A company that makes colour cards for cloth and leather mills glues its swatches by hand. The work is slow, and the rows come out uneven. The company builds its own workshop machines and wants a floor-standing, semi-automatic hot-melt swatch mounter. An operator lays in a card and loads cut swatches. The machine then puts glue on the card and presses each swatch into place.

The glue comes from an existing melter beside the machine, through a heated hose 40 mm in diameter with an M14 x 1.5 swivel nut. The melter also feeds and controls the heat at the glue outlet. The air is full of lint. Two people must be able to roll the machine to its place, where it then has to stand firm. The operator needs a clear view of the swatches that are left.

The maker is a sheet-metal and machining shop. It won't buy moulds or casting dies for this number, and two fitters do the assembly.

| Need | Target or limit |
|---|---|
| Machines a year | 60 |
| Card | 766 x 308 mm, 1 mm thick |
| Swatches | 36 x 30 mm, about 1 mm thick; 12 columns of 5 |
| Swatch centres | 25 mm or more from the card's ends |
| Output, with reloading | at least 700 swatches an hour |
| Carried between reloads | one card's swatches, up to 0.3 kg |
| Pressing force | at least 15 N on every swatch |
| Card's height above the floor | 650 to 850 mm |
| Space, without hose and melter | 2,000 wide x 1,200 deep x 2,000 mm high |
| Mass | at most 300 kg |
| Supply | 230 V, 460 W; air at 5 bar |
| Electrical safety | EN 60204-1; after a stop nothing falls, and a reset moves nothing |

## Design

**Where the seconds go**

Seven hundred an hour leaves 5.1 s for each swatch, reloading included. The first question is how a swatch gets to the card. A suction gripper that fetches each one from a stack beside the card travels about 380 mm each way. At 500 mm/s and 2 m/s² that adds 2 s a swatch, and cloth leaks air under a sucker. I carry the stacks on the head instead. The glue valve lays a 20 mm line, the head steps sideways, and a stack is set down on the glue and pressed. My time plan adds up to 4.2 s, or 857 an hour. At the same ramp, the 164 mm step to the left cassette runs 0.13 s over its share, which the 1.45 s approach makes good. A card of 60 takes 252 s, which leaves 56 s for the change at the required rate.

Sixty swatches in one stack would stand 60 mm high and need a longer pusher. Two cassettes, each 46.5 mm high inside, hold about 46 apiece and suit 50 mm air cylinders. Two spring-steel lips carry each stack. When the head lifts, the glue draws the lowest swatch off the lips, while two small spring pawls hold the rest. The cassettes' clear fronts show what is left, and the head's steel cover has a polycarbonate window before them. The cassettes slide onto pins and are held by magnets, so no screw is undone at a reload.

The card stays still and the head moves in three axes. A card on a moving table would need a moving vacuum line and a second guided surface to keep level. A fixed laminate plate can be shimmed once. Six grooves under the card hold it down while a swatch is drawn off. At -40 kPa each gives 740 x 3 mm x 0.04 N/mm² = 89 N.

**One guide, four times**

All three directions use one belt module: a 45 mm aluminium section with two hardened 6 mm rods and a carriage on grooved, sealed rollers. Profile rails would want a straight machined seat 1,387 mm long on the beam. Rods rolled into extruded seats need none, and sealed rollers suit the lint. A machine uses 1,387 + 2 x 722 + 202 = 3,033 mm of the section, so 60 machines take 182 m. That justifies an extrusion die, which is the one kind of shaping tool I ask for. Carriages and risers are sawn from their own sections.

The head weighs about 12 kg and tips its carriage with about 11 N m. With the rods 40 mm apart and four rollers on each, that is 11,000 / 40 / 4 = 69 N a roller, so X and Y get eight rollers. The vertical carriage has four. For the beam I take a second moment of roughly 200,000 mm⁴. The head's 120 N over 1,340 mm then bends it about 0.4 mm, which has to be measured. The cassettes can ride up 3.5 mm on their pins, so they forgive it.

**Keeping the beam square**

The beam stands on two Y modules 1,340 mm apart. If only one side were driven, 24 N to accelerate a head at the far end would make 32 N m. Over rollers 66 mm apart that is almost 490 N. Two separate steppers could lose steps against each other. I join the modules with a 12 mm shaft and drive it with one motor. At half the rated 210 N, the 1,222 mm shaft twists by about 0.2 mm at the belt.

Every module pulley moves its belt 100 mm a turn, and I count half of a stepper's holding torque as rated:

- Y: 2.25 N m x 1.5 / 15.9 mm = 212 N. Accelerating 22 kg at 2 m/s² takes 44 N, and the rest is for friction and hose drag.
- X: 1.2 N m / 15.9 mm = 75 N, where 12 kg takes 24 N.
- Z: also 75 N. The tools weigh 61 N. A long spring carries about 45 N of that at the bottom and 21 N at the top, so the motor holds 40 N at worst.

A belt axis drops without current, so Z has a 2 N m brake. That holds 126 N at the belt. The Y motor hangs under the table and drives up through a slot, because the cables rise through the table where a motor on the shaft's end would sit.

Rubber buffers on stop blocks catch the beam at both ends of its way. At the front, the modules' own end buffers would let the head run out 103 mm beyond the cabinet. A block on the outer side of each Y module, clear of the glue valve's elbow, stops it 12 mm past the limit switch, with the head's cover still 18 mm inside.

**Pressing without crushing**

A 16 mm cylinder at 5 bar pushes with 100 N, more than the Z motor's rated 75 N. A small regulator on the head gives the pushers 1.5 bar: 201 mm² x 0.15 = 30 N. A sprung acetal plunger evens out the stack's height. On the last swatch the cylinder reaches the end of its stroke, and the spring alone presses with 17 + 2.8 x 1.2 = 20 N. The glue valve has its own air slide. Raised, its nozzle clears the lips by 13 mm; lowered, it stands 2 mm over the card.

**Making sixty**

The cabinet is 40 x 40 x 2 steel tube with a 6 mm table and 1.2 mm folded panels, welded and powder-coated. The tube is sawn, the table and panels are laser-cut. The guards along the table's edges are 2 mm sheet. Small aluminium plates are laser-cut, then drilled and tapped in jigs. The end blocks are milled from bar in four set-ups, 480 a year. A casting would save that work, but the brief rules out its die.

I buy motors, belts, rollers, bearings, cylinders, valves, chains and switchgear. Motor leads, signals and air for the gantry run through two drag chains. The 40 mm hose can't pass a 28 mm chain, so it hangs from a spring balancer on a slotted aluminium frame above the table.

The stop relay opens four circuits at once: the motor supply, the drivers' enable, the plus of brake, glue solenoid and dump valve, and the controller's stop input. The air valves stay as they are, so no cylinder starts a stroke. If a reset also brought back the air, a slide caught in mid-stroke would finish its stroke. So the dump valve's minus runs over a spare controller output, which the program switches on only when the operator presses start.

**Putting it together, and getting back in**

The welded cabinet gets its guards and wired backplate first, then the fixture. Modules are built on the bench. The right-hand Y module's screws are tightened only after the beam has run from end to end, so that its risers settle to the true spacing. Its front stop block goes on after that, because it stands over one of them. The head, hose frame and doors follow. A rear hatch reaches the Y motor and its tensioning screw. Roller bushes are set from outside the carriage. The castors hang 2 mm clear when the machine stands on its feet, and winding the feet up lets it roll.

**Check against the brief**

The model that follows doesn't yet have the front door and the higher side and rear guards that I call for below. They hold up its release.

- Card and swatch pattern: to be tested at the left end. The outermost permitted centre there is x = -343, and the nozzle reaches about -347 before the limit switch trips, so the switch's setting decides. The right end is met: the centre is 373 and the right cassette reaches 440. The left one gets to 373 only past the home switch, 4 mm short of the buffer, so the last column comes from the right cassette.
- 700 an hour: to be tested. It holds on paper if a change takes under 56 s and the glue grips after its 0.5 s press.
- One card's swatches, 0.3 kg: met, with room for about 92 in two stacks rated at 0.15 kg each.
- Clear view of the swatches left: met, but for a 12 mm band where the front spring pawl crosses each stack. That part is missed until the pawl's yoke is moved off the stack. Plain sheet would hide the cassettes, so the head's cover has a window of 130 x 158 mm, 67 mm in front of the stacks. Its lower edge lies 17 mm above the lowest swatch and its upper edge 128 mm above a full stack, so a look down at 14 to 62 degrees takes in the whole height.
- Pressing force: 20 N on the last swatch and 30 N on a tall stack, before seal friction and the 4 N or so that the pawls take. The pawls' tips stand above the last swatch and clear of the pad, so they take nothing from its 20 N. Met by calculation; the friction is to be tested.
- Card's height: met, 743 mm where 650 to 850 is allowed.
- Space: met, within 2,000 x 1,200 x 2,000 mm. Width is 1,763 mm from foot to pendant, depth about 1,035 mm from the pendant's cable to the air tube at the rear, and height 1,731 mm.
- Mass: to be weighed on the first machine. The tally comes to about 250 kg, and the front door and higher guards come on top.
- Supply: not shown yet. The motor supply gives at most 350 W and the 24 V side needs about 37 W. At an assumed efficiency of 88% that draws 440 W of the 460 W, so the supplies' data sheets must give at least 85%. The air slides are sized for 5 bar.
- EN 60204-1 and stop behaviour: to be tested on the first machine. The lower row of buttons, with the stop button, sits 604 mm above the floor, where the standard asks for at least 600 mm. The reset button's colour is missed: the standard doesn't allow yellow, so it must become blue, white, grey or black. After a reset the dump valve stays shut until the operator presses start, so no slide finishes a stroke that the stop cut short.
- Sixty a year: no moulds or casting dies are needed. Whether two fitters can keep up is open: their hours are not costed, and have to be worked out.
- Lint: missed in the cabinet, where the fan and vents need filters that the model lacks.
- Rolling and standing: on its feet it stands firm, as the beam's 44 N tips it with about 40 N m against 1,000 N m from its weight. For rolling, the castors' rated load and the push needed have to be worked out.
- Melter: met. The glue valve's elbow takes the M14 x 1.5 nut, and its heater is fed through the hose.

Some weak spots remain, and one of them can't stay. The front is open for loading, and nothing there stops a hand from reaching a beam that can push with 420 N at its peak. The front needs a clear door on the stop relay, locked until the beam and head stand still, and the sides and rear, where the guards end 980 mm above the floor, must be closed to the same height. Until then the guarding is missed. How the door runs, how its lock senses standstill and where the hose passes the higher guards have to be worked out. Each reload then takes a reset and a homing run out of its 56 s. The left 225 mm of the fixture can't be glued. The steppers have no encoders, so a lost step shows only at the next homing; before release, hose drag must be measured against the motors' spare force.

design.py (build123d, millimetres) builds the pieces and their assembly, and ends with product, the parts list, where each made piece names the folder of its shop programs. Its other words: bodies: what moves as one, the first standing still; joins: how the copies of a body hold; joints: a tree, each at 0 in the pose drawn; stops: copies that meet at the end of a range; couples: gears, screws, belts and cables; springs: their two ends; cables: drawn only; order: each copy with the way it comes from, and how far; show: about six seconds of the product at work; slings: cloth or cord fast to two bodies; yearly: how many are made in a year; spec: the ratings, loads, sizes and flows of such a product; drives: what moves each axis; tools: tool points with their payload. Part 1 of 6:

FILE: design.py
"""Semi-automatic hot-melt swatch mounter: a belt gantry on a steel cabinet carries two swatch magazines and a glue valve."""
import math
from collections import defaultdict
from functools import cache

from build123d import *


X, Y, Z = Vector(1, 0, 0), Vector(0, 1, 0), Vector(0, 0, 1)
SIDES = (-1, 1)
LOW = (Align.CENTER, Align.CENTER, Align.MIN)


def corners(a, b):
    """The four corners of an a by b pattern about the origin."""
    return [(i * a / 2, j * b / 2) for i in SIDES for j in SIDES]


def span(half):
    return (-half, half)


# ---- Screws: ISO 261 pitches, ISO 273 holes, heads and keys ----------------------------------------------------------
PITCH = {3: 0.5, 4: 0.7, 5: 0.8, 6: 1, 8: 1.25, 12: 1.75}
CLEAR = {3: 3.4, 4: 4.5, 5: 5.5, 6: 6.6, 8: 9}
COUNTERBORE, HEAD_SINK = {3: 6.5, 4: 7.8, 5: 9.5, 6: 11}, 0.5
CAP_HEAD, CAP_KEY = {3: 5.5, 4: 7, 5: 8.5, 6: 10, 8: 13}, {3: 2.5, 4: 3, 5: 4, 6: 5, 8: 6}
BUTTON_HEAD, SMALL_KEY = {3: 5.7, 4: 7.6, 5: 9.5, 6: 10.5, 8: 14}, {3: 2, 4: 2.5, 5: 3, 6: 4, 8: 5}
FLAT_HEAD = 2.24
NUT = {3: (5.5, 2.4), 4: (7, 3.2), 5: (8, 4.7), 6: (10, 5.2), 12: (18, 10.8)}
WASHER, SMALL_STUD, BACKPLATE_STUD = {4: (4.3, 9, 0.8), 5: (5.3, 10, 1), 6: (6.4, 12, 1.6)}, (4, 10), (6, 12)
CLINCH = {4: (7.9, 5.4), 5: (8.7, 6.4)}
RIVET_NUT, RIVET_NUT_HEAD, RIVET_NUT_NECK = {4: (6.1, 9), 5: (7.1, 10)}, 1.2, 4  # hole and length as set
KEYS, KEY_L = {10: (3, 1.8, 1.4), 12: (4, 2.5, 1.8)}, 16  # DIN 6885 A by shaft: width, depth in shaft and in hub
DOWEL_L, DOWEL_IN, DOWEL_SEAT, DOWEL_HOLE = 12, 6, {4: 3.98, 6: 5.98}, 4.02  # ISO 2338 pins, pressed into one piece and a slip fit in the other
SLOT_PIN_IN = 8  # a 6 mm pin that stands in a T-slot's mouth keys a profile to its seat
MAGNET_D, MAGNET_T, MAGNET_SINK, MAGNET_GAP = 16, 4.5, 0.3, 0.1
LEAD_IN = 0.5  # chamfer on seats, spigots and shaft ends
EAR_T = 3  # mounting ears of bought units
SLOT_MOUTH, SLOT_ROOM, SLOT_LIP, SLOT_DEPTH, SLOT_NUT_L = 6.2, 11, 1.8, 6.5, 14  # 6 mm T-slot

# ---- Belt module, shared by X, Y and Z: x along its travel, y across, z towards the carriage -------------------------
PROFILE = 45
ROD_D, ROD_Y, ROD_Z, ROD_IN = 6, 20, 18, 4
ROD_HOLE = 6.4  # ISO 273 fine: the rods' ends guide the end flange on, and the play takes up the scatter of their spacing in the extrusion
ROD_WRAP = (-60, 80)  # the seat's two lips, in degrees about the rod; they are rolled onto it from end to end, and leave a mouth of 5.6
SIDE_SLOT_Z = -3
CHANNEL_W, CHANNEL_Z, HOLLOW_W, HOLLOW_Z = 27, 12, 26, (-13.5, 9.5)
PORTS = [(s * 17.5, z) for s in SIDES for z in (-17, 9.5)]
END_W, END_H, END_CORNER = 58, 68, 4
END_FLANGE_T, END_BLOCK_L, END_COVER_T = 8, 52, 4
END_SCREWS = corners(45, 56)
END_WINDOW, FLANGE_WINDOW = (span(14), (-17, 27), 7.5), (span(12), (-15, 25), 5.5)
PULLEY_X, PULLEY_Z = END_FLANGE_T + END_BLOCK_L / 2, 5
BELT_PITCH, BELT_W, BELT_BACK, BELT_LAND, BELT_TOOTH, BELT_PLAY = 5, 15, 1.2, 0.6, 1.9, 0.04  # HTD 5M
PULLEY_TEETH, PULLEY_RIM, PULLEY_PLAY, PULLEY_SCREW_L = 20, 1, 1, 5  # the set screw on the key stays below the teeth's roots
LEAD = PULLEY_TEETH * BELT_PITCH
PULLEY_R = LEAD / math.tau
SHAFT_D, BEARING_D, BEARING_W, BEARING_SINK, BEARING_RINGS = 10, 22, 6, 4.5, (13.8, 14.3)  # bearing 6900
BEARING_Y = END_W / 2 - BEARING_SINK
BEARING_SEAT, SHAFT_WAY, SHAFT_FIT = BEARING_D - 0.01, 19, 0.004  # seats M7 and k5
CLIP_D, CLIP_T, CLIP_GROOVE_D, CLIP_GROOVE_W = 13.6, 1, 9.6, 1.1  # DIN 471
SHAFT_END, SHAFT_IN, SHAFT_TAIL = 28.5, 12, 58
CLIP_GROOVES = (-BEARING_Y - CLIP_GROOVE_W, BEARING_Y)
MOUNT_SCREWS = corners(21, 21)
BUFFER_D, BUFFER_L = 11, 8
CARRIAGE_L, CARRIAGE_W, CARRIAGE_Z, CARRIAGE_SLOPE, SKIRT_T, SKIRT_Z = 96, 90, (10, 46), 10, 4.5, 14.5
CEILING_Z, CLAMP_WAY_W, CLAMP_WAY_Z, CLAMP_WING, CLAMP_PLAY = 25.5, 27, (31, 39), 3, 0.5
CARRIAGE_SCREWS, CARRIAGE_DOWELS = corners(84, 46), span(42)
OUTER_ROLLERS, INNER_ROLLERS = corners(66, 61), corners(22, 61)  # X and Y run on eight, so the head's 11 N m puts 70 N of thrust on each; Z on the outer four
ROLLER_D, ROLLER_W, ROLLER_THROW, ROLLER_HEX = 17, 8, 0.5, (11, 4)  # the hexagon stands below the skirt, open to a spanner
ROLLER_LOW = ROD_Z - ROLLER_W / 2 - ROLLER_HEX[1]
CAP_T, CAP_SCREW_Y, CAP_SCREW_Z, JACK_Y = 5, 36, 32, (-8, 8)
CLAMP_X, CLAMP_Z, CLAMP_TAP, CLAMP_SINK, CLAMP_SCREWS = (11, 41), 14, 14, 4.5, [(x, y) for x in (17.5, 32.5) for y in span(10)]
CLAMP_TEETH, CLAMP_GAP = [BELT_PITCH * (k + 0.5) for k in range(2, 8)], (3, 2.1)  # the gaps that take the belt's teeth: width and depth
BELT_Z = PULLEY_Z + PULLEY_R
MOUNT_SIDE, MOUNT_L, MOUNT_FLOOR, MOUNT_WINDOW, MOUNT_SPIGOT = 57, 68, 8, (26, 34), 2
COUPLING_Y, LINK_Y, COUPLING_L, MOTOR_COUPLING_D, SHAFT_COUPLING_D = 58, 42, 30, 25, 34
SENSOR, SENSOR_NECK, SENSOR_AHEAD, SENSOR_GAP = (28, 20, 18), 6, 35, 4  # it senses the steel heads of the rollers' screws
SENSOR_FACE, SENSOR_REACH = ROLLER_LOW - SIDE_SLOT_Z - SENSOR_GAP, OUTER_ROLLERS[-1][0] + SENSOR[0] / 2
NEMA_23 = dict(side=56.4, length=82, pitch=47.14, hole=5.1, ear=5, pilot=38.1, boss=1.6, shaft=8, reach=21, corner=4, head=4.8)
NEMA_34 = dict(side=86, length=80, pitch=69.6, hole=6.5, ear=9, pilot=73, boss=2, shaft=12, reach=37, corner=6, head=7)
MOUNT_BORE, SPIGOT_D, MOUNT_WAY, BRAKE_L = NEMA_23["pilot"] + 0.1, BEARING_D - 0.05, 16, 26
STOP, STOP_FOOT, STOP_SCREWS, STOP_RELIEF = (32, 20, 36), 6, (-8, 8), (16, 2)
BUMPER, BUMPER_AT, BUMPER_TAP = (15, 15, 10), (21, 12), 13  # rubber buffer on a stop block or bar: diameter, height and stud
PROFILE_L = {"X": 1387, "Y": 722, "Z": 202}

CARRIAGE_HALF = CARRIAGE_L / 2 + CAP_T
END_FACE = END_FLANGE_T + END_BLOCK_L + END_COVER_T
STOP_OFF = CARRIAGE_HALF + BUMPER[1] + STOP[0] / 2

# ---- Cabinet: its front face lies at y = 0 ---------------------------------------------------------------------------
WIDTH, DEPTH, BASE_Z, TABLE_Z = 1700, 900, 100, 730
TUBE, TUBE_WALL, TUBE_R = 40, 2, 4
TABLE_T, PANEL_T, FLOOR_T, PANEL_DEPTH, FLOOR_LAP = 6, 1.2, 1.5, 20, 15
FRAME_TOP = TABLE_Z - TABLE_T
MID_Z, POST_X, POST_L = (BASE_Z + FRAME_TOP) / 2, (WIDTH - TUBE) / 2, FRAME_TOP - BASE_Z
OPEN_W, OPEN_D, OPEN_H = WIDTH - 2 * TUBE, DEPTH - 2 * TUBE, POST_L - 2 * TUBE
MULLION_X = 315
CROSS_X, INNER_POST_Y = 260, 460
PLUG_T, PLUG_PLAY, FOOT_D, FOOT_STUD_L = 12, 0.05, 78, 130
CASTOR_X, CASTOR_IN, CASTOR_PAD, CASTOR_HOLES = 710, 42, (90, 80, 8), corners(61.5, 51.5)
CASTOR_H, CASTOR_D, CASTOR_TRAIL, CASTOR_PLATE_T, CASTOR_TURNS = 90, 65, 28, 2.5, (-88, -22, 90, 90)
VENTS, VENT = [(x, z) for x in (-200, -100, 0, 100, 200) for z in (170, 190, 210)], (80, 6)
INLET_AT, AIR_INLET_AT, MELTER_SOCKET_AT, AIR_UNIT_AT = (-600, -180), (570, -130), (-500, -180), (700, -130)
INLET_CUT, INLET_SCREWS, BULKHEAD_D, AIR_UNIT_SCREWS = (28, 32), (-18, 18), 16, (-17, 17)
MAIN_SWITCH_AT, MAIN_SWITCH_SCREWS, MAIN_SWITCH_HOLE = (-600, 200), corners(36, 36), 13
EJECTOR_AT, EJECTOR, EJECTOR_SCREWS = (755, 0), (70, 30, 18), (-20, 20)
HATCH_AT, HATCH, HATCH_LAP, HATCH_SCREWS = (630, 165), (300, 180), 16, corners(318, 130)  # behind the Y motor
WAY_X, WAY_Y, WAY_W, WAY_Z, WAY_LIP, WAY_TIES = 735, (444, 845), 84, 470, 24, (56, (380, 520, 660), (580, 680, 770))  # cable tray under the table

# ---- Doors: x towards the hinges, y downward on the right-hand ones, z inward ----------------------------------------
DOOR_GAP, DOOR_LIP, SIDE_DOOR_SWING, CENTRE_DOOR_SWING = 2.5, 12, 180, 176.95
SIDE_DOOR_W = POST_X - MULLION_X - TUBE - 2 * DOOR_GAP
CENTRE_DOOR_W, DOOR_H = 2 * MULLION_X - TUBE - 2 * DOOR_GAP, OPEN_H - 2 * DOOR_GAP
HINGE_Z, HINGE_SIZE, HINGE_T, HINGE_R, HINGE_SCREW_X, HINGE_SCREW_Z = 195, 43, 6, 5, 13, 12
PULL_IN, PULL, PULL_CUT = 42, (37, 93), (31, 84)
CATCH_Y, CATCH_SCREWS = 28, (-17, 17)
RECESS_AT, RECESS, RECESS_DEPTH = (116, -213), (180, 90), 14  # so high that the lower row of buttons stands 604 above the floor
BUTTON_X, BUTTON_Y, BUTTON_HOLE = (-55, -2, 52), (-26, 21), 22.3
LAMP_Y, LAMP_D, SOCKET_Y, SOCKET_CUT, SOCKET_SCREWS = -35, 7, -16, (19, 10), (-12.5, 12.5)
FAN_AT, FAN_SIDE, FAN_T, FAN_BORE, FAN_GUARD_T, FAN_SCREWS = (204, 206), 80, 25, 76, 1.8, corners(71.5, 71.5)
SADDLE_X, SADDLE_Y, SADDLE_BASE, SADDLE_EYE, PENDANT_TOP = 235, 190, 28, 14, 42
MAINS_RUN_X, MAINS_SADDLE_Y, MAINS_SADDLE_AT = -330, (760, 480), (-593, 0)  # on the floor, and on the rear panel
HOOK_Y, HOOK_Z, HOOK_W, HOOK_T, HOOK_OUT, PENDANT = 62, TABLE_Z - 82, 40, 2, 28, (104, 230, 44)

# ---- Guards: x inward from the cabinet's side, z above the table -----------------------------------------------------
GUARD_T, GUARD_H, GUARD_TOP, GUARD_LIP, GUARD_FOOT = 2, 250, 24, 14, 42
NOSE_W, NOSE_KNEE, NOSE_SLOPE, NOSE_TOP, CHEEK_W = 88, 160, 50, 72, 20
REAR_GUARD_L, GUARD_POST, GUARD_POST_WALL, GUARD_POST_R = 448, 16, 1.5, 2.5
GUARD_SCREW_IN, GUARD_SCREW_Y, REAR_GUARD_SCREW_X = 32, (100, 430, 820), (100, 348)

# ---- Gantry ----------------------------------------------------------------------------------------------------------
Y_MODULE_X, Y_MODULE_Y, Y_MODULE_Z, Y_TRAVEL = (-686, 654), 450, TABLE_Z + 102, (-402, 20)
Y_LIMIT = -390  # a limit switch ends the powered travel here, with the head cover 30 inside the cabinet's front; the rest is run-out to the buffers
RISER_Y, RISER_BASE, RISER_L, RISER_WAIST = (150, 750), (68, 110, 7), 76, 40  # far enough from the end blocks for a straight driver
RISER_SCREWS, RISER_SLOT_Y, RISER_NECK = corners(55, 94), (-22, 22), 29.5
RISER_H = Y_MODULE_Z - PROFILE / 2 - TABLE_Z
SHAFT_Y, SHAFT_Z, CROSS_SHAFT_D = Y_MODULE_Y + PROFILE_L["Y"] / 2 + PULLEY_X, Y_MODULE_Z + PULLEY_Z, 12
CROSS_SHAFT_L = Y_MODULE_X[1] - Y_MODULE_X[0] - 2 * (LINK_Y + COUPLING_L / 2 + 2)
REDUCTION_TEETH, REDUCTION_L, REDUCTION_OUT, Y_MOTOR_Y = (30, 20), 550, 47, 800
SHAFTS = {  # both ends, and the keys
    "Idler": (-SHAFT_END, SHAFT_END, [0]),
    "Drive": (-SHAFT_END, COUPLING_Y + SHAFT_IN, [0]),
    "Link": (-SHAFT_END, LINK_Y + SHAFT_IN, [0]),
    "Through": (-SHAFT_TAIL, LINK_Y + SHAFT_IN, [0, -REDUCTION_OUT]),
}
MOTOR_PULLEY_Z = REDUCTION_OUT - TUBE / 2
REDUCTION_R = [n * BELT_PITCH / math.tau for n in REDUCTION_TEETH]
REDUCTION_RUN = (REDUCTION_L - math.pi * sum(REDUCTION_R)) / 2
REDUCTION_C = REDUCTION_RUN - (REDUCTION_R[0] - REDUCTION_R[1]) ** 2 / (2 * REDUCTION_RUN)
Y_MOTOR_Z = SHAFT_Z - math.sqrt(REDUCTION_C**2 - (SHAFT_Y - Y_MOTOR_Y) ** 2)
MOTOR_PLATE, MOTOR_PLATE_T, MOTOR_SLIDE, BELT_SLOT = (span(52), (-55, 88)), 5, 6, (22, (788, 852))
NUT_PLATE, NUT_PLATE_T, NUT_PLATE_BORE, JACK_LUG = 86, 10, 60, (30, 18)
MOTOR_GUARD_X, MOTOR_GUARD_Y, MOTOR_GUARD, MOTOR_GUARD_SCREWS = 716, (744, 857), (41, 172, 21), ((727, 770), (727, 820))
BELT_GUARD_T, BELT_GUARD_X, BELT_GUARD_Y, BELT_GUARD, BELT_GUARD_SCREWS = 1.5, 716, (782, 878), (26, 140, 21), ((727, 798), (727, 840))
SHIELD_X, SHIELD_H, SHIELD_EAR_Y, SHIELD_FOOT, SHIELD_FOOT_Y, SHIELD_SCREWS = 688.5, 76, 816, 100, (809, 856), ((598, 818), (614, 818))
BEAM_X, BEAM_Y, BEAM_Z, HEAD_X, X_TRAVEL = -24.5, 670, TABLE_Z + 200.5, 360, (-845, 55)
BEAM_SLOT_Y, BEAM_TOP = BEAM_Y - SIDE_SLOT_Z, BEAM_Z + PROFILE / 2
ADAPTER, ADAPTER_PAD, ADAPTER_SLOT_X, ADAPTER_NECK = (70, 100, 12), ((-32, 12), span(18)), (-21, 1), 19.5
ADAPTER_H = BEAM_Z - PROFILE / 2 - Y_MODULE_Z - CARRIAGE_Z[1]
TRAY_T, TRAY_X, TRAY_Y, TRAY_NOTCH, TRAY_LIP, TRAY_SCREW_X = 2.5, (-700, 808), (661, 745), (662, 707), 16, (-460, -250, 100, 400)
STOP_BAR, STOP_BAR_FOOT, STOP_BAR_SCREWS = (145, 35, 12), 8, (-55, 55)
STOP_BAR_X = [HEAD_X + end + s * (CARRIAGE_HALF + BUMPER[1] + STOP_BAR[0] / 2) for s, end in zip(SIDES, X_TRAVEL)]
X_SWITCHES = {name: HEAD_X + end + s * SENSOR_AHEAD for name, s, end in zip(("X limit", "X home"), SIDES, X_TRAVEL)}
TRAY_HOLE_X = [*TRAY_SCREW_X, *[x + u for x in STOP_BAR_X for u in STOP_BAR_SCREWS], *X_SWITCHES.values()]
X_CHAIN, X_CHAIN_Y, X_CHAIN_R, X_CHAIN_RISE, X_CHAIN_SAG_R, X_CHAIN_ENDS = (28, 22, 25), 714, 48, 13, 300, (330, 386)
Y_CHAIN, Y_CHAIN_X, Y_CHAIN_LOOP_Y, Y_CHAIN_ENDS = (55, 25, 35), 775, 382, (745, 718)
CHAIN_WALL, CHAIN_TAB, CHAIN_SCREW = 1.5, 20, 12
CHAIN_CLAMP_L = 10  # strain relief in each end link; its holes by lane, height and diameter follow
Y_LANES, X_LANES = ((-20, 0, 6), (-12, 0, 8), (-3, 0, 7), (5, 0, 4), (5, -6, 4), (12, 0, 5), (19, 0, 5)), ((-8, 0, 7), (0, 0, 8), (8, 0, 6))
Y_TRAY_T, Y_TRAY_Z, Y_TRAY_X, Y_TRAY_Y = 2, TABLE_Z + 62, 728, (110, 770)
CABLE_HOLE, CABLE_HOLE_D, CABLE_SLOT, LEAD_HOLES = (Y_CHAIN_X, 812), 54, (48, 9), ((-7, -14), (0, -14), (5, 11))

# ---- Head: x to the right, y above the table, z forward from the Z plate's face --------------------------------------
Z_CARRIAGE_H, Z_TRAVEL = 241, (-4, 76)
Z_AXIS_X = 8  # on the Z plate: it leaves the carriage's screws in the open between rails and cylinders
BACK_T, BACK, BACK_NOTCH, BACK_SLOT_H, BACK_PIN_H = 12, (span(50), (162, 350)), 30.5, (265, 335), (190, 318)
Z_MODULE_Y = BEAM_Y - CARRIAGE_Z[1] - BACK_T - PROFILE / 2
Z_MODULE_H = Z_CARRIAGE_H + sum(Z_TRAVEL) / 2
CARRIAGE_AT = {"Y": BEAM_SLOT_Y - Y_MODULE_Y, "X": HEAD_X - BEAM_X, "Z": Z_CARRIAGE_H - Z_MODULE_H}
Z_PLATE_T, Z_PLATE, Z_PLATE_WINDOW = 10, ((-93, 139), (20, 293)), ((-50, -16), (82, 160))
RAIL_X, RAIL_H, RAIL_SCREW_H = (-30, 45, 120), (68, 293), (100, 140, 180, 220, 260)
RAIL, RAIL_SINK, GUIDE, GUIDE_SCREWS, GUIDE_TAP = (15, 10), 4.5, (32, 42, 16), corners(25, 20), 4  # miniature rail 15
RAIL_PIN_H, RAIL_PIN_OUT = (80, 260), 3  # each rail lies against two pins
STROKE, ARM_UP = 50, 140  # all three air slides stand raised
CYLINDER_X, CYLINDER, CYLINDER_H, CYLINDER_SCREWS = -36, (32, 108, 20), 170, ((-12, 10), (12, 98))
ARM_H, ARM_X, ARM_FRONT, ARM_SINK, PUSHER_Z = 30, (-44, -28, 18), 41.5, 9, 30
SLEEVE_D, SLEEVE_L, SLEEVE_BORE, SLEEVE_DEEP, SLEEVE_PLAY = 12, 70, 8, 53, 0.03
PAD_D, PAD_T, PLUNGER_L, PLUNGER_TAP, PLUNGER_TRAVEL, PLUNGER_PLAY = 26, 9, 41, 10, 12, 0.1
SPRING_D, SPRING_WIRE, SPRING_FREE, SPRING_COILS = 7.4, 1, 39, 14  # 2.8 N/mm from 17 N: the pusher's 30 N use under half of the plunger's travel, at 330 to 650 MPa
SPRING_L = SLEEVE_DEEP + PLUNGER_TRAVEL + PAD_T - PLUNGER_L
STEM_L, STEM_THREAD = SLEEVE_L - SLEEVE_DEEP + SPRING_L, 7
BALANCE_D, BALANCE_WIRE, BALANCE_FREE, BALANCE_COILS = 9, 1.2, 190, 145  # 0.31 N/mm: it takes 45 N of the tool plate's 61 N, and 21 N at the top
ANCHOR_D, ANCHOR_TIP, ANCHOR_THREAD, ANCHOR_L, ANCHOR_H = 6, 4.5, 6, 35, 70
BALANCE_X = Z_AXIS_X - END_W / 2 - ANCHOR_L + ANCHOR_TIP
BALANCE_L = Z_MODULE_H + PROFILE_L["Z"] / 2 + PULLEY_X + MOUNT_SCREWS[0][0] - ANCHOR_H - ANCHOR_D
SWATCH, CELL_PLAY, MAGAZINE_WALL, MAGAZINE_H, WINDOW_T = (36, 30), 0.6, 10, (15.5, 62), 3
CELL_HALF, MAGAZINE_D = (SWATCH[0] + CELL_PLAY) / 2, PUSHER_Z + (SWATCH[1] + CELL_PLAY) / 2
MAGAZINE_HALF, MAGAZINE_SCREW_X = CELL_HALF + MAGAZINE_WALL, CELL_HALF + MAGAZINE_WALL / 2
MAGAZINE_BACK, MAGAZINE_SHOULDER_H = 2 * PUSHER_Z - MAGAZINE_D - WINDOW_T, 43  # below the shoulder the rear wall is as thin as the window
HANGER_PIN, HANGER_X, HANGER_H, HANGER_PLAY, MAGAZINE_FLOAT = (6, 50), 25.4, 54, 0.1, 3.5
GROOVE_X, GROOVE_H = HANGER_X - HANGER_PIN[0] / 2 - HANGER_PLAY, (HANGER_H - HANGER_PIN[0] / 2 - MAGAZINE_FLOAT, HANGER_H + HANGER_PIN[0] / 2)
STRIKE_H, THUMB_H, THUMB_L, LIP_SCREW_H, LIP_SCREW_Z = 52, 34, 12, 24, (22, 38)
LIP_T, LIP_R, LIP_W, LIP_IN, LIP_TOP = 0.3, 1.5, 26, 3, 30
PAWL_W, PAWL_YOKE, PAWL_IN, PAWL_OVER, PAWL_NOTCH = 6, 12, 0.8, 1.2, (10, 19)  # the separator's tip: so far into the cell, so far over the lips
VALVE_PLATE_T, VALVE_PLATE = 6, [(100, 54), (160, 54), (160, 115), (139, 136), (139, 265), (69, 265), (69, 190), (100, 159)]
GUN_X, GUN, GUN_H, GUN_SCREWS, SPACER, NOZZLE_H = 134, (50, 67, 38), 54, ((-17, 12), (17, 12)), (5.5, 16, 6), 28
GLUE_SOLENOID_AT, GLUE_SOLENOID_SCREWS, UNION_AT = (115, 225), (-12, 12), (68, 72)
UNION_L, UNION_THREAD, HEATER_LEAD = 85, (14, 10), (19, 26)
COVER, COVER_T, COVER_RETURN, COVER_Z = ((-154, 104), (22, 204)), 1, 14, 113
COVER_WINDOW, COVER_PANE = ((-62, 68), (32, 190)), (8, 2)  # the opening before the magazines, and its pane's lap and thickness
PILLAR_AT, PILLAR_D, PILLAR_TAP = (88, 35), 10, 14
PIVOT_X, PIVOT_H, PIVOT_IN, PIVOT_BAR, LUG, LUG_T, LUG_EYE = -85, (35, 160), 10, 12, (16, 17), 2, 4.2  # the cover hangs on two pins behind it
PILLAR_L, PIVOT_Z = COVER_Z - COVER_T - MAGNET_T, COVER_Z - COVER_T - PIVOT_IN
PIVOT_BAR_L = PIVOT_Z + PIVOT_BAR / 2
SHELF_T, SHELF_X, SHELF_Y, SHELF_DROP, SHELF_ARM = 4, (-85, -40, 95), (-44, 36), 21, (50, 142)
SHELF_Z = TABLE_Z + Z_MODULE_H + PROFILE_L["Z"] / 2 + END_FACE
SHELF_WALL = [(161, 32), (55, 38), (5, 46), (-11, 46), (-11, 80), (-29, 80)]
AIR_VALVE_T, AIR_VALVE_PORTS, PORT_DEPTH, GLUE_SOLENOID_T = 18, (14, 49), 10, 20
AIR_VALVES, AIR_VALVE_SCREWS = (((-9, 31), 0, -1), ((37, 22), 0, 1), ((138, 16), -35, -1)), ((-15, 7), (15, 7))
DUMP_AT, DUMP, DUMP_SCREWS, DUMP_PORTS = (-20, 73), (22, 16, 16), (-5, 5), (-5.5, 5.5)
REGULATOR_AT, REGULATOR_SCREWS, REGULATOR_FOOT, BOWL_D = (-64, 4), ((-12, -19), (12, 19)), 4, 24
JUNCTION_AT, JUNCTION_SIZE, JUNCTION_SCREWS = (68, 6), (30, 44, 22), (-20, 20)

# ---- Fixture and hose frame ------------------------------------------------------------------------------------------
FIXTURE_X, FIXTURE_Y, FIXTURE_T = (-572, 415), (55, 505), 12
WINGS, WING_Y, WING_SCREW_IN = {"Left": (-572, -248), "Right": (12, 415)}, (505.5, 765), 40
STRIP_X, STRIP_Y, STRIP, STRIP_SCREWS, STRIP_SLIDE = (-437, -91, 203), 133, (178, 36, 3), (-68, 0, 68), 10
STRIP_LAP, STRIP_REBATE, STRIP_NOTCH = 12, 1.2, (14, 18)  # fingers that reach over the card's front edge
SIDE_STRIP_AT, SIDE_STRIP, SIDE_STRIP_SCREWS = (406, 290), (16, 306), (-110, 110)
FIXTURE_SCREWS = [(x, 478) for x in range(-513, 352, 216)] + [(x + 30, STRIP_Y) for x in STRIP_X]
CARD, CARD_T = ((-368, 398), (151, 459)), 1
BEAD_L, BEAD_GAP, SAFE_Z, GLIDE_Z = 20, 2, 50, 20  # the line of glue and the nozzle's height over the card; Z with the valve down and up
COLUMN_X, ROW_Y = {"Dark": (-339, -277, -214, -142, -81, -19, 47, 99, 151), "Tan": (241, 290, 340)}, range(215, 404, 47)
VACUUM_X, VACUUM_Y, VACUUM_GROOVE = (-355, 385), range(191, 427, 47), (3, 1)  # under the card, between its rows
VACUUM_PORT, VACUUM_HOLE = (195, 309), 18
FRAME_SIDE, FRAME_X, FRAME_Y, FRAME_POST_L, FRAME_BORE, FRAME_TAP = 30, (-501, 445), 790, 970, 6.8, 24
FRAME_BAR_L, FRAME_BAR_Z = FRAME_X[1] - FRAME_X[0] + FRAME_SIDE, TABLE_Z + FRAME_POST_L + FRAME_SIDE / 2
BRACKET, BRACKET_W, BRACKET_T, BRACKET_HOLE = 32, 28, 4.5, 20
BALANCER_X, BALANCER_H, BALANCER_DROP, BALANCER_TILT = 10, 114, 30, 13
HOSE_D, STRAP_AT, STRAP_TILT, STRAP_TURN = 40, (-32, 805, 1506), 17, 20
HOSE_END = (-330, 1350, HOSE_D / 2 + 2)

# ---- Electrics: x to the right and y up on the backplate, z towards the doors ----------------------------------------
BACKPLATE, BACKPLATE_T, BACKPLATE_STUDS = (560, 480), 2, corners(2 * CROSS_X, 430)
BACKPLATE_HOLE = 8.5  # passes a weld stud's flange, so that the plate seats on the posts, and is narrower than the nut's bearing face
MOTOR_SUPPLY = dict(at=(-120, 165), size=(215, 115, 30), thread=4, screws=corners(150, 50))
CONTROL_SUPPLY = dict(at=(150, 165), size=(129, 97, 30), thread=3, screws=((-13.5, -14.5), (-13.5, 18.5)))
DRIVERS_AT, DRIVER, DRIVER_SCREWS = [(x, 10) for x in (-218, -158, -98)], (34, 102, 76), ((0, -56), (0, 56))
CONTROLLER_AT, CONTROLLER, CONTROLLER_SCREWS = (30, 10), (140, 110, 32), corners(152, 90)
BOARD_AT, BOARD, BOARD_T, BOARD_SCREWS, STANDOFF_D, STANDOFF_L = (186, 10), (100, 70), 1.6, corners(90, 60), 4.2, 8
BOARD_CHANNEL_X, BOARD_TERMINAL_Y, BOARD_SUPPLY_X, BOARD_HOLE = range(-26, 35, 15), 27, -43, 3.2
DIN_Y, DIN_L, DIN_T, DIN_SCREWS, EARTH_AT = -160, 400, 1, (-190, 190), (235, -140)
EARTH_STUD_Z, MULLION_STUD_Z, PANEL_STUD_X = 260, 520, 80
SWITCHGEAR = {"Breaker": (-150, (36, 82, 70)), "Contactor": (-90, (45, 76, 84)), "Safety relay": (-40, (22, 90, 95)), "Terminal strip": (80, (150, 50, 44))}
DUCT_W, DUCT_H, DUCT_T, DUCT_SLOT, DUCT_PITCH, DUCT_SCREW_IN = 25, 80, 1.5, (8, 6), 10, 40
UPPER_DUCT, LOWER_DUCT, BOTTOM_DUCT, SIDE_DUCT = 90, -88, -226, 258
DUCT_NECK, DUCT_BEAD = 4, 0.5
DUCT_L = {"Long": 490, "Upright": UPPER_DUCT - LOWER_DUCT + DUCT_W}

# ======================================================================================================================
# Features that many pieces share
# ======================================================================================================================
def at(point, z=Z, x=None):
    """A place whose z axis points along z."""
    z = Vector(z)
    return Location(Plane(origin=point, z_dir=z, x_dir=x if x is not None else (Y if abs(z.X) > 0.9 else X)))


def block(x, y, z, mode=Mode.ADD):
    """A box between two x, two y and two z."""
    with Locations((min(x), min(y), min(z))):
        Box(abs(x[1] - x[0]), abs(y[1] - y[0]), abs(z[1] - z[0]), align=Align.MIN, mode=mode)


def boss(point, way, d, length, mode=Mode.ADD):
    """A cylinder that starts at a point and runs along a way."""
    with Locations(at(point, way)):
        Cylinder(d / 2, length, align=LOW, mode=mode)


def window(x, y, radius, depth):
    """A rounded opening from z = 0 up."""
    extrude(rounded(x, y, radius), depth, dir=Z, mode=Mode.SUBTRACT)


def about(middle, size):
    return (middle - size / 2, middle + size / 2)


def hexagon(point, way, flats, length, mode=Mode.ADD):
    extrude(at(point, way) * outline(polar(6, flats / math.sqrt(3))), length, dir=way, mode=mode)


def drill(points, way, d, depth):
    """Holes that start at the points and run along a way."""
    with Locations(*[at(p, way) for p in points]):
        Cylinder(d / 2, depth, align=LOW, mode=Mode.SUBTRACT)


def counterbore(points, way, size, depth, sink=None):
    """Clearance holes for cap screws, with room for their heads."""
    drill(points, way, CLEAR[size], depth)
    drill(points, way, COUNTERBORE[size], sink or size + HEAD_SINK)


def countersink(points, way, size, depth):
    """Clearance holes for countersunk screws."""
    drill(points, way, CLEAR[size], depth)
    with Locations(*[at(p, way) for p in points]):
        Cone(FLAT_HEAD * size / 2, size / 2, (FLAT_HEAD - 1) * size / 2, align=LOW, mode=Mode.SUBTRACT)


def lead_in(point, way, d):
    """A chamfer at the mouth of a bore."""
    with Locations(at(point, way)):
        Cone(d / 2 + LEAD_IN, d / 2, LEAD_IN, align=LOW, mode=Mode.SUBTRACT)


def polar(count, radius, start=0):
    return [(radius * math.cos(a), radius * math.sin(a)) for k in range(count) for a in [math.radians(start + 360 * k / count)]]


def outline(points):
    """A face through corner points; a third number rounds that corner."""
    face = Face(Wire.make_polygon([p[:2] for p in points]))
    for radius in {p[2] for p in points if len(p) > 2 and p[2]}:
        spots = [Vector(p[:2]) for p in points if len(p) > 2 and p[2] == radius]
        face = face.fillet_2d(radius, [v for v in face.vertices() if any((Vector(v) - s).length < 1e-6 for s in spots)])
    return face if face.normal_at().Z > 0 else -face


def rounded(x, y, radius):
    """A rectangle between two x and two y, with round corners."""
    return outline([(x[0], y[0], radius), (x[1], y[0], radius), (x[1], y[1], radius), (x[0], y[1], radius)])


def octagon(a, b, corner):
    """An a by b rectangle with its corners cut off."""
    return outline(both_sides([(a / 2 - corner, -b / 2), (a / 2, corner - b / 2), (a / 2, b / 2 - corner), (a / 2 - corner, b / 2)]))


def both_sides(half):
    """The right half of an outline, and its mirror image."""
    return [*half, *[(-p[0], *p[1:]) for p in reversed(half) if p[0]]]


def folded(points, t, radius=None):
    """The section of a folded sheet: one face runs through the points, and the metal lies to its left."""
    radius, points = radius or t, [Vector(p) for p in points]
    ways = [(b - a).normalized() for a, b in zip(points, points[1:])]
    near, far = [], []
    for p, a, b in zip(points, [ways[0], *ways], [*ways, ways[-1]]):
        q, turn = p + Z.cross(a + b) * (t / (1 + a.dot(b))), a.cross(b).Z
        radii = (0, 0) if abs(turn) < 1e-6 else (radius + t, radius) if turn > 0 else (radius, radius + t)
        near.append((p.X, p.Y, radii[0]))
        far.append((q.X, q.Y, radii[1]))
    return outline(near + far[::-1])


def flange(start, end, out, up, t, height, lip=0):
    """Folds a flange up from an edge of a sheet's outer face; the edge lies two thicknesses inside the flange's outer face."""
    start, run = Vector(start), Vector(end) - Vector(start)
    plane = Plane(origin=start, x_dir=out, z_dir=Vector(out).cross(up))
    extrude(plane * folded([(-t, 0), (2 * t, 0), (2 * t, height), *[(2 * t - lip, height)] * bool(lip)], t), run.length, dir=run.normalized())


def pan(width, height, t, depth, lip=0):
    """A panel on z = 0 with all four edges folded up, and open corners; the edge at -x may have a lip turned in."""
    a, b = width / 2 - 2 * t, height / 2 - 2 * t
    block(span(a), span(b), (0, t))
    for s in SIDES:
        flange((s * a, -b, 0), (s * a, b, 0), s * X, Z, t, depth, lip * (s < 0))
        flange((-a, s * b, 0), (a, s * b, 0), s * Y, Z, t, depth)


def turned(points, mode=Mode.ADD):
    """A body of revolution about z through points (radius, z)."""
    revolve(Plane.XZ * outline(points), Axis.Z, mode=mode)


def thread(size, point, way, length, male=False, pitch=None):
    """A thread of a bought piece."""
    return {"male": male, "d": size, "pitch": pitch or PITCH[size], "from": xyz(point), "to": xyz(Vector(point) + Vector(way) * length)}


def xyz(point):
    return [round(v, 4) + 0.0 for v in Vector(point)]


# ======================================================================================================================
# Standard parts
# ======================================================================================================================
def shank(size, length):
    lead = min(0.12 * size, 0.6)
    return [(size / 2, lead - length), (size / 2 - lead, -length), (0, -length)]


@cache
def make_cap_screw(size, length):
    r = CAP_HEAD[size] / 2
    with BuildPart() as screw:
        turned([(0, size), (r - size / 10, size), (r, 0.9 * size), (r, 0), (size / 2, 0), *shank(size, length)])
        hexagon((0, 0, size), -Z, CAP_KEY[size], 0.55 * size, Mode.SUBTRACT)
    return screw.part


@cache
def make_button_screw(size, length):
    r, high = BUTTON_HEAD[size] / 2, 0.55 * size
    with BuildPart() as screw:
        turned([(0, high), (0.42 * r, high), (0.9 * r, 0.4 * high), (r, 0.15 * high), (r, 0), (size / 2, 0), *shank(size, length)])
        hexagon((0, 0, high), -Z, SMALL_KEY[size], 0.6 * high, Mode.SUBTRACT)
    return screw.part


@cache
def make_flat_screw(size, length):
    with BuildPart() as screw:
        turned([(0, 0), (FLAT_HEAD * size / 2, 0), (size / 2, (1 - FLAT_HEAD) * size / 2), *shank(size, length)])
        hexagon((0, 0, 0), -Z, SMALL_KEY[size], 0.44 * size, Mode.SUBTRACT)
    return screw.part


@cache
def make_set_screw(size, length):
    with BuildPart() as screw:
        turned([(0, 0), (size / 2, 0), *shank(size, length)])
        hexagon((0, 0, 0), -Z, size / 2, min(0.78 * size, length / 2), Mode.SUBTRACT)
    return screw.part


@cache
def make_nut(size):
    flats, high = NUT[size]
    with BuildPart() as nut:
        hexagon((0, 0, 0), Z, flats, high)
        drill([(0, 0, 0)], Z, size, high)
    return nut.part


@cache
def make_clinch_nut(size):
    body, neck = CLINCH[size]
    with BuildPart() as nut:
        turned([(size / 2, 2), (body / 2, 2), (body / 2, 0), (neck / 2, 0), (neck / 2, -0.9), (size / 2, -0.9)])
    return nut.part


def make_rivet_nut(size):
    """Countersunk blind rivet nut; z = 0 is the wall's face."""
    # Drawn as set, without the collar that folds behind the wall
    r, (d, length) = size / 2, RIVET_NUT[size]
    with BuildPart() as nut:
        turned([(d / 2 + RIVET_NUT_HEAD, 0), (d / 2, -RIVET_NUT_HEAD), (d / 2, -length), (r, -length), (r, -RIVET_NUT_NECK), (r + 0.3, -RIVET_NUT_NECK), (r + 0.3, 0)])
    return nut.part


def key_seat(shaft, z=0):
    """The middle of a keyway's floor, on the +x side of a shaft along z."""
    return at((shaft / 2 - KEYS[shaft][1], 0, z), X, Z)


def key_floor(shaft, z):
    with BuildSketch(key_seat(shaft, z), mode=Mode.PRIVATE) as floor:
        SlotOverall(KEY_L, KEYS[shaft][0])
    return floor.sketch


def key_top(shaft):
    wide, deep, _ = KEYS[shaft]
    return shaft / 2 - deep + wide


def make_key():
    """Lies along x, on its keyway's floor at z = 0."""
    wide = KEYS[SHAFT_D][0]
    with BuildPart() as key:
        with BuildSketch():
            SlotOverall(KEY_L, wide)
        extrude(amount=wide)
        chamfer(key.faces().filter_by(Axis.Z).edges(), 0.2)
    return key.part


def make_weld_stud(size, length):
    with BuildPart() as stud:
        turned([(0, 0), (size / 2 + 0.75, 0), (size / 2 + 0.75, 1), (size / 2, 1), (size / 2, length), (0, length)])
    return stud.part


@cache
def make_dowel(d, length=DOWEL_L):
    with BuildPart() as pin:
        Cylinder(d / 2, length, align=LOW)
        chamfer(pin.edges().filter_by(GeomType.CIRCLE), d / 10)
    return pin.part


def make_pot_magnet():
    """Its back lies on z = 0."""
    with BuildPart() as magnet:
        Cylinder(MAGNET_D / 2, MAGNET_T, align=LOW)
        countersink([(0, 0, MAGNET_T - MAGNET_SINK)], -Z, 4, MAGNET_T)
        drill([(0, 0, MAGNET_T)], -Z, FLAT_HEAD * 4, MAGNET_SINK)
    return magnet.part


@cache
def make_ring(bore, outside, width):
    """A bearing ring, spacer or spring, standing on z = 0."""
    with BuildPart() as ring:
        Cylinder(outside / 2, width, align=LOW)
        Hole(bore / 2)
    return ring.part


def make_circlip():
    with BuildPart() as clip:
        Cylinder(CLIP_D / 2, CLIP_T, align=LOW)
        Hole(CLIP_GROOVE_D / 2)
        block((0, CLIP_D), span(0.6), (0, CLIP_T), Mode.SUBTRACT)
    return clip.part


def make_slot_nut():
    """Lies along x in a 6 mm T-slot; z = 0 is the profile's face."""
    with BuildPart() as nut:
        neck, wide = SLOT_MOUTH / 2 - 0.1, SLOT_ROOM / 2 - 0.5
        extrude(Plane.YZ * outline(both_sides([(neck + 0.2, 0.5 - SLOT_DEPTH), (wide, 2.5 - SLOT_DEPTH), (wide, -SLOT_LIP), (neck, -SLOT_LIP), (neck, -0.6)])), SLOT_NUT_L / 2, both=True)
        drill([(0, 0, 0)], -Z, 5, SLOT_DEPTH)
    return nut.part


# ======================================================================================================================
# Belt module
# ======================================================================================================================
def t_slot(face, turn):
    """A T-slot that opens at a point of a profile's face; turn 0 opens downward."""
    half = [(SLOT_MOUTH / 2, 0), (SLOT_MOUTH / 2, SLOT_LIP), (SLOT_ROOM / 2, SLOT_LIP), (SLOT_ROOM / 2, SLOT_DEPTH - 2.5), (SLOT_MOUTH / 2, SLOT_DEPTH)]
    return Pos(*face) * Rot(0, 0, turn) * outline(both_sides(half))


def module_section():
    h = PROFILE / 2
    low, high = [(ROD_Y + ROD_D / 2 * math.cos(math.radians(a)), ROD_Z + ROD_D / 2 * math.sin(math.radians(a))) for a in ROD_WRAP]
    with BuildSketch() as section:
        add(outline(both_sides([(h, -h, 1.5), (h, CHANNEL_Z), (low[0], CHANNEL_Z + 1), low, (ROD_Y, ROD_Z), high, (high[0], h, 0.5), (CHANNEL_W / 2, h), (CHANNEL_W / 2, CHANNEL_Z, 1)])))
        with Locations(*[(s * ROD_Y, ROD_Z) for s in SIDES]):
            Circle(ROD_D / 2, mode=Mode.SUBTRACT)
        add(rounded(span(HOLLOW_W / 2), HOLLOW_Z, 2), mode=Mode.SUBTRACT)
        add([t_slot((0, -h), 0), *[t_slot((s * h, SIDE_SLOT_Z), s * 90) for s in SIDES]], mode=Mode.SUBTRACT)
    return section.face()


def make_module_profile(axis):
    half = PROFILE_L[axis] / 2
    with BuildPart() as profile:
        extrude(Plane.YZ * module_section(), half, both=True)
        for s in SIDES:
            drill([(s * half, *p) for p in PORTS], -s * X, 4, 12)
    return profile.part


def make_guide_rod(axis):
    with BuildPart() as rod:
        Cylinder(ROD_D / 2, PROFILE_L[axis] + 2 * ROD_IN, rotation=(0, 90, 0))
    return rod.part


def make_end_flange():
    """Its face at x = 0 lies on the profile's end."""
    with BuildPart() as plate:
        extrude(Plane.YZ * octagon(END_W, END_H, END_CORNER), END_FLANGE_T)
        extrude(Plane.YZ * rounded(*FLANGE_WINDOW), END_FLANGE_T, mode=Mode.SUBTRACT)
        counterbore([(END_FLANGE_T, *p) for p in PORTS], -X, 4, END_FLANGE_T)
        drill([(0, *p) for p in END_SCREWS], X, 5, END_FLANGE_T)
        drill([(0, s * ROD_Y, ROD_Z) for s in SIDES], X, ROD_HOLE, ROD_IN + 0.2)
    return plate.part


def make_end_block():
    """The pulley's axis runs along y, through x = 0."""
    half = END_BLOCK_L / 2
    with BuildPart() as housing:
        extrude(Plane.YZ * octagon(END_W, END_H, END_CORNER), half, both=True)
        extrude(Plane.YZ * rounded(*END_WINDOW), half, both=True, mode=Mode.SUBTRACT)
        drill([(-half, *p) for p in END_SCREWS], X, CLEAR[5], END_BLOCK_L)
        for s in SIDES:
            drill([(0, s * END_W / 2, PULLEY_Z)], -s * Y, SHAFT_WAY, END_W / 2)
            drill([(0, s * END_W / 2, PULLEY_Z)], -s * Y, BEARING_SEAT, BEARING_SINK + BEARING_W)
            lead_in((0, s * END_W / 2, PULLEY_Z), -s * Y, BEARING_SEAT)
            drill([(x, s * END_W / 2, PULLEY_Z + z) for x, z in MOUNT_SCREWS], -s * Y, 4, END_W / 2)
    return housing.part


def make_end_cover():
    with BuildPart() as cover:
        extrude(octagon(END_W, END_H, END_CORNER), END_COVER_T)
        drill([(*p, 0) for p in END_SCREWS], Z, CLEAR[5], END_COVER_T)
    return cover.part


def make_buffer():
    with BuildPart() as buffer:
        turned([(0, BUFFER_L), (BUFFER_D / 2, BUFFER_L, 2), (BUFFER_D / 2 - 0.5, 0), (2.5, 0), (2.5, BUFFER_L - 1.5), (0, BUFFER_L - 1.5)])
    return buffer.part


@cache
def make_pulley(teeth, bore, belt):
    """HTD 5M pulley about z, its teeth centred on z = 0, with a keyway at +x and a tapped hole over it."""
    r, face = teeth * BELT_PITCH / math.tau - BELT_LAND, belt / 2 + PULLEY_PLAY
    with BuildPart() as pulley:
        with BuildSketch():
            Circle(r)
            with PolarLocations(r, teeth):
                SlotOverall(2 * BELT_TOOTH + 0.8, 3.3, mode=Mode.SUBTRACT)
        extrude(amount=face, both=True)
        for s in SIDES:
            boss((0, 0, s * face), s * Z, 2 * r + 5, PULLEY_RIM)
        Hole(bore / 2)
        block((0, bore / 2 + KEYS[bore][2]), span(KEYS[bore][0] / 2), span(belt), Mode.SUBTRACT)
        drill([(bore / 2 + KEYS[bore][2], 0, 0)], X, 4, r)
    return pulley.part

def belt_loop(teeth, centres, width, phase=0):
    """A toothed belt round two pulleys about z, the first at the origin and the second on +x."""
    r1, r2 = (n * BELT_PITCH / math.tau for n in teeth)
    a = math.asin((r1 - r2) / centres)
    run, wrap = centres * math.cos(a), r2 * (math.pi - 2 * a)
    length = 2 * run + wrap + r1 * (math.pi + 2 * a)

    def point(s, out):
        if s < run:
            return (r1 + out) * math.sin(a) + s * math.cos(a), (r1 + out) * math.cos(a) - s * math.sin(a)
        if s < run + wrap:
            t = math.pi / 2 - a - (s - run) / r2
            return centres + (r2 + out) * math.cos(t), (r2 + out) * math.sin(t)
        if s < 2 * run + wrap:
            s -= run + wrap
            return centres + (r2 + out) * math.sin(a) - s * math.cos(a), -(r2 + out) * math.cos(a) - s * math.sin(a)
        t = a - math.pi / 2 - (s - 2 * run - wrap) / r1
        return (r1 + out) * math.cos(t), (r1 + out) * math.sin(t)

    tooth = [(-1.5, 0), (-0.7, BELT_TOOTH), (0.7, BELT_TOOTH), (1.5, 0)]
    inside = [point((k * BELT_PITCH + u + phase) % length, BELT_PLAY - BELT_LAND - deep) for k in range(round(length / BELT_PITCH)) for u, deep in tooth]
    back = [point(s, BELT_BACK) for s in (0, run, run + wrap, 2 * run + wrap)]
    edges = [Edge.make_line(*back[:2]), Edge.make_three_point_arc(back[1], (centres + r2 + BELT_BACK, 0), back[2]), Edge.make_line(*back[2:]), Edge.make_three_point_arc(back[3], (-r1 - BELT_BACK, 0), back[0])]
    return Pos(0, 0, -width / 2) * Face(Wire(edges), [Wire.make_polygon(inside)])


def belt_run(axis):
    """How far along the belt the carriage's middle stands."""
    return PROFILE_L[axis] / 2 + PULLEY_X + CARRIAGE_AT[axis]


def clamp_shift(axis, side):
    """How far out the clamp on one side is set, so that its gaps meet the belt's teeth."""
    return -side * belt_run(axis) % BELT_PITCH - BELT_PITCH / 2


def make_module_belt(axis):
    # Cut from the roll, with an end in each clamp; drawn as one closed loop
    with BuildPart() as belt:
        extrude(belt_loop((PULLEY_TEETH, PULLEY_TEETH), PROFILE_L[axis] + 2 * PULLEY_X, BELT_W), BELT_W, dir=Z, clean=False)
    return belt.part


def pulley_shaft(kind):
    """A shaft along z through both bearings, with two circlip grooves and a keyway for each pulley."""
    low, high, keys = SHAFTS[kind]
    r, lead = (SHAFT_D + SHAFT_FIT) / 2, LEAD_IN
    grooves = [p for z in CLIP_GROOVES for p in [(r, z), (CLIP_GROOVE_D / 2, z), (CLIP_GROOVE_D / 2, z + CLIP_GROOVE_W), (r, z + CLIP_GROOVE_W)]]
    with BuildPart() as shaft:
        turned([(0, low), (r - lead, low), (r, low + lead), *grooves, (r, high - lead), (r - lead, high), (0, high)])
        for z in keys:
            extrude(key_floor(SHAFT_D, z), SHAFT_D, mode=Mode.SUBTRACT)
    return shaft.part


def make_idler_shaft():
    return pulley_shaft("Idler")


def make_drive_shaft():
    return pulley_shaft("Drive")


def make_link_shaft():
    return pulley_shaft("Link")


def make_through_shaft():
    return pulley_shaft("Through")


def make_carriage():
    top = CARRIAGE_Z[1]
    with BuildPart() as carriage:
        extrude(Plane.YZ * carriage_section(), CARRIAGE_L / 2, both=True)
        drill([(*p, top) for p in CARRIAGE_SCREWS + OUTER_ROLLERS + INNER_ROLLERS], -Z, 5, top - CEILING_Z)
        drill([(x, 0, top) for x in CARRIAGE_DOWELS], -Z, DOWEL_SEAT[4], top - CLAMP_WAY_Z[1])
        for s in SIDES:
            drill([(s * CARRIAGE_L / 2, k * CAP_SCREW_Y, CAP_SCREW_Z) for k in SIDES], -s * X, 4, 10)
    return carriage.part


def carriage_section():
    """The belt clamps slide in its T-shaped way, and come out at the ends with the load still on."""
    half, low, top, way, (ledge, roof) = CARRIAGE_W / 2, SKIRT_Z, CARRIAGE_Z[1], CLAMP_WAY_W / 2, CLAMP_WAY_Z
    return outline(both_sides([(way + CLAMP_WING, roof, 0.5), (way + CLAMP_WING, ledge, 0.5), (way, ledge), (way, CEILING_Z), (half - SKIRT_T, CEILING_Z, 1), (half - SKIRT_T, low), (half, low, 1), (half, top - CARRIAGE_SLOPE, 2), (half - CARRIAGE_SLOPE, top, 2)]))


def make_carriage_cap():
    half, (low, top), gap = CARRIAGE_W / 2, CARRIAGE_Z, PROFILE / 2 + 1.5
    with BuildPart() as cap:
        extrude(outline(both_sides([(gap, gap, 1), (gap, low), (half, low, 1), (half, top - CARRIAGE_SLOPE, 2), (half - CARRIAGE_SLOPE, top, 2)])), CAP_T)
        drill([(y, CAP_SCREW_Z, 0) for y in (0, *span(CAP_SCREW_Y))], Z, CLEAR[4], CAP_T)
        drill([(y, CAP_SCREW_Z, 0) for y in JACK_Y], Z, 4, CAP_T)
    return cap.part


def make_roller(throw):
    """Grooved track roller on a bush. Two with a plain bush are the datum; the others are set against their rods by the hexagon of an eccentric one, once the carriage is on."""
    # Roller, balls and bush are drawn as one
    low, high, r = *about(ROD_Z, ROLLER_W), ROLLER_D / 2
    with BuildPart() as roller:
        turned([(0, CEILING_Z), (4.5, CEILING_Z), (4.5, high), (r, high), (r, low), (0, low)])
        with Locations((0, 0, ROD_Z)):
            Torus(OUTER_ROLLERS[-1][1] - ROD_Y, ROD_D / 2 + 0.02, mode=Mode.SUBTRACT)
        hexagon((0, 0, low), -Z, *ROLLER_HEX)
        drill([(-throw, 0, ROLLER_LOW)], Z, 5.1, CEILING_Z)
    return roller.part


def make_belt_clamp():
    """Hangs by its wings in the carriage and lies on the belt's back. Two set screws push it inward to tension the belt, and a screw between them locks it."""
    half, (ledge, roof), low = CLAMP_WAY_W / 2 - CLAMP_PLAY, CLAMP_WAY_Z, BELT_Z + BELT_BACK
    with BuildPart() as clamp:
        block(CLAMP_X, span(half), (low, ledge))
        block(CLAMP_X, span(half + CLAMP_WING), (ledge, roof - CLAMP_PLAY))
        counterbore([(*p, roof - CLAMP_PLAY) for p in CLAMP_SCREWS], -Z, 3, roof, CLAMP_SINK)
        drill([(CLAMP_X[1], 0, CAP_SCREW_Z)], -X, 4, CLAMP_TAP)
    return clamp.part


def make_clamp_plate():
    """Four screws beside the belt draw it up against the clamp, with six teeth of the belt's end in its gaps."""
    half, top, (wide, deep) = CLAMP_WAY_W / 2 - CLAMP_PLAY, BELT_Z - BELT_LAND, CLAMP_GAP
    with BuildPart() as plate:
        block(about(sum(CLAMP_TEETH) / len(CLAMP_TEETH), BELT_PITCH * len(CLAMP_TEETH) + 2), span(half), (CLAMP_Z, top))
        with BuildSketch(Plane.XZ):
            with Locations(*[(x, top) for x in CLAMP_TEETH]):
                SlotOverall(2 * deep, wide, rotation=90)
        extrude(amount=half, both=True, mode=Mode.SUBTRACT)
        drill([(*p, CLAMP_Z) for p in CLAMP_SCREWS], Z, 3, top - CLAMP_Z)
    return plate.part


def make_motor_mount():
    """Stands on the end block at z = 0, and takes a NEMA 23 motor's pilot and screws."""
    with BuildPart() as mount:
        extrude(octagon(MOUNT_SIDE, MOUNT_SIDE, 3), MOUNT_L)
        boss((0, 0, 0), -Z, SPIGOT_D, MOUNT_SPIGOT)
        chamfer(mount.edges().sort_by(Axis.Z)[0], LEAD_IN)
        drill([(0, 0, MOUNT_L)], -Z, MOUNT_BORE, MOUNT_L - MOUNT_FLOOR)
        lead_in((0, 0, MOUNT_L), -Z, MOUNT_BORE)
        drill([(0, 0, -MOUNT_SPIGOT)], Z, MOUNT_WAY, MOUNT_L)
        drill([(*p, 0) for p in MOUNT_SCREWS], Z, CLEAR[4], MOUNT_FLOOR)
        drill([(*p, MOUNT_L) for p in corners(NEMA_23["pitch"], NEMA_23["pitch"])], -Z, 5, 12)
        middle = COUPLING_Y + COUPLING_L / 2 - END_W / 2
        extrude(Plane.XZ * rounded(span(MOUNT_WINDOW[0] / 2), about(middle, MOUNT_WINDOW[1]), 5.5), MOUNT_SIDE, both=True, mode=Mode.SUBTRACT)
    return mount.part


@cache
def make_coupling(outside, bore):
    """Jaw coupling with two clamp hubs: the pulley's shaft enters at z = 0."""
    third = COUPLING_L / 3 + 1
    with BuildPart() as coupling:
        turned([(SHAFT_D / 2, 0), (outside / 2, 0), (outside / 2, third), (outside / 2 - 1.5, third), (outside / 2 - 1.5, COUPLING_L - third), (outside / 2, COUPLING_L - third), (outside / 2, COUPLING_L), (bore / 2, COUPLING_L), (bore / 2, COUPLING_L / 2), (SHAFT_D / 2, COUPLING_L / 2)])
        drill([(outside / 3, outside / 2, z) for z in (third / 2, COUPLING_L - third / 2)], -Y, 5.5, outside / 2 - 3)
    return coupling.part


def make_stepper(nema, brake=0):
    """The flange's face lies on z = 0 and the body below; a brake sits between flange and motor."""
    side, length, holes = nema["side"], nema["length"] + brake, corners(nema["pitch"], nema["pitch"])
    with BuildPart() as motor:
        extrude(octagon(side, side, nema["corner"]), -length)
        for x, y in holes:
            with Locations((x, y, -length)):
                Cylinder(nema["head"], length - nema["ear"], align=LOW, mode=Mode.SUBTRACT)
            block((x - math.copysign(nema["head"], x), math.copysign(side, x)), (y, math.copysign(side, y)), (-length, -nema["ear"]), Mode.SUBTRACT)
            block((x, math.copysign(side, x)), (y - math.copysign(nema["head"], y), math.copysign(side, y)), (-length, -nema["ear"]), Mode.SUBTRACT)
        for z in (-length + 14, -nema["ear"] - brake - 8):  # seams of the end caps
            extrude(Pos(0, 0, z) * (rounded(span(side), span(side), 0) - rounded(span(side / 2 - 0.6), span(side / 2 - 0.6), 0)), 0.8, dir=Z, mode=Mode.SUBTRACT)
        boss((0, 0, 0), Z, nema["pilot"], nema["boss"])
        drill([(0, 0, nema["boss"])], -Z, nema["shaft"] + 0.1, 30)
        drill([(*p, 0) for p in holes], -Z, nema["hole"], nema["ear"])
        block(span(7), (-side / 2 - 6, -side / 2), (2 - length, 12 - length))  # plug
    return motor.part


def make_stepper_shaft(nema, key_at=None):
    """It has a parallel key, or else a flat."""
    with BuildPart() as shaft:
        boss((0, 0, nema["reach"]), -Z, nema["shaft"], nema["reach"] + 29.9 - nema["boss"])
        if key_at:
            extrude(key_floor(nema["shaft"], key_at), KEYS[nema["shaft"]][0])
        else:
            block((nema["shaft"] / 2 - 0.5, nema["shaft"]), span(nema["shaft"]), (6, nema["reach"]), Mode.SUBTRACT)
    return shaft.part


def make_home_sensor():
    """Flat inductive switch; it lies on the profile at z = 0 and senses towards +y."""
    long, wide, high = SENSOR
    with BuildPart() as sensor:
        block(span(long / 2), (SENSOR_FACE - wide, SENSOR_FACE), (0, high))
        counterbore([(0, 0, high)], -Z, 5, high, high - SENSOR_NECK)
    return sensor.part
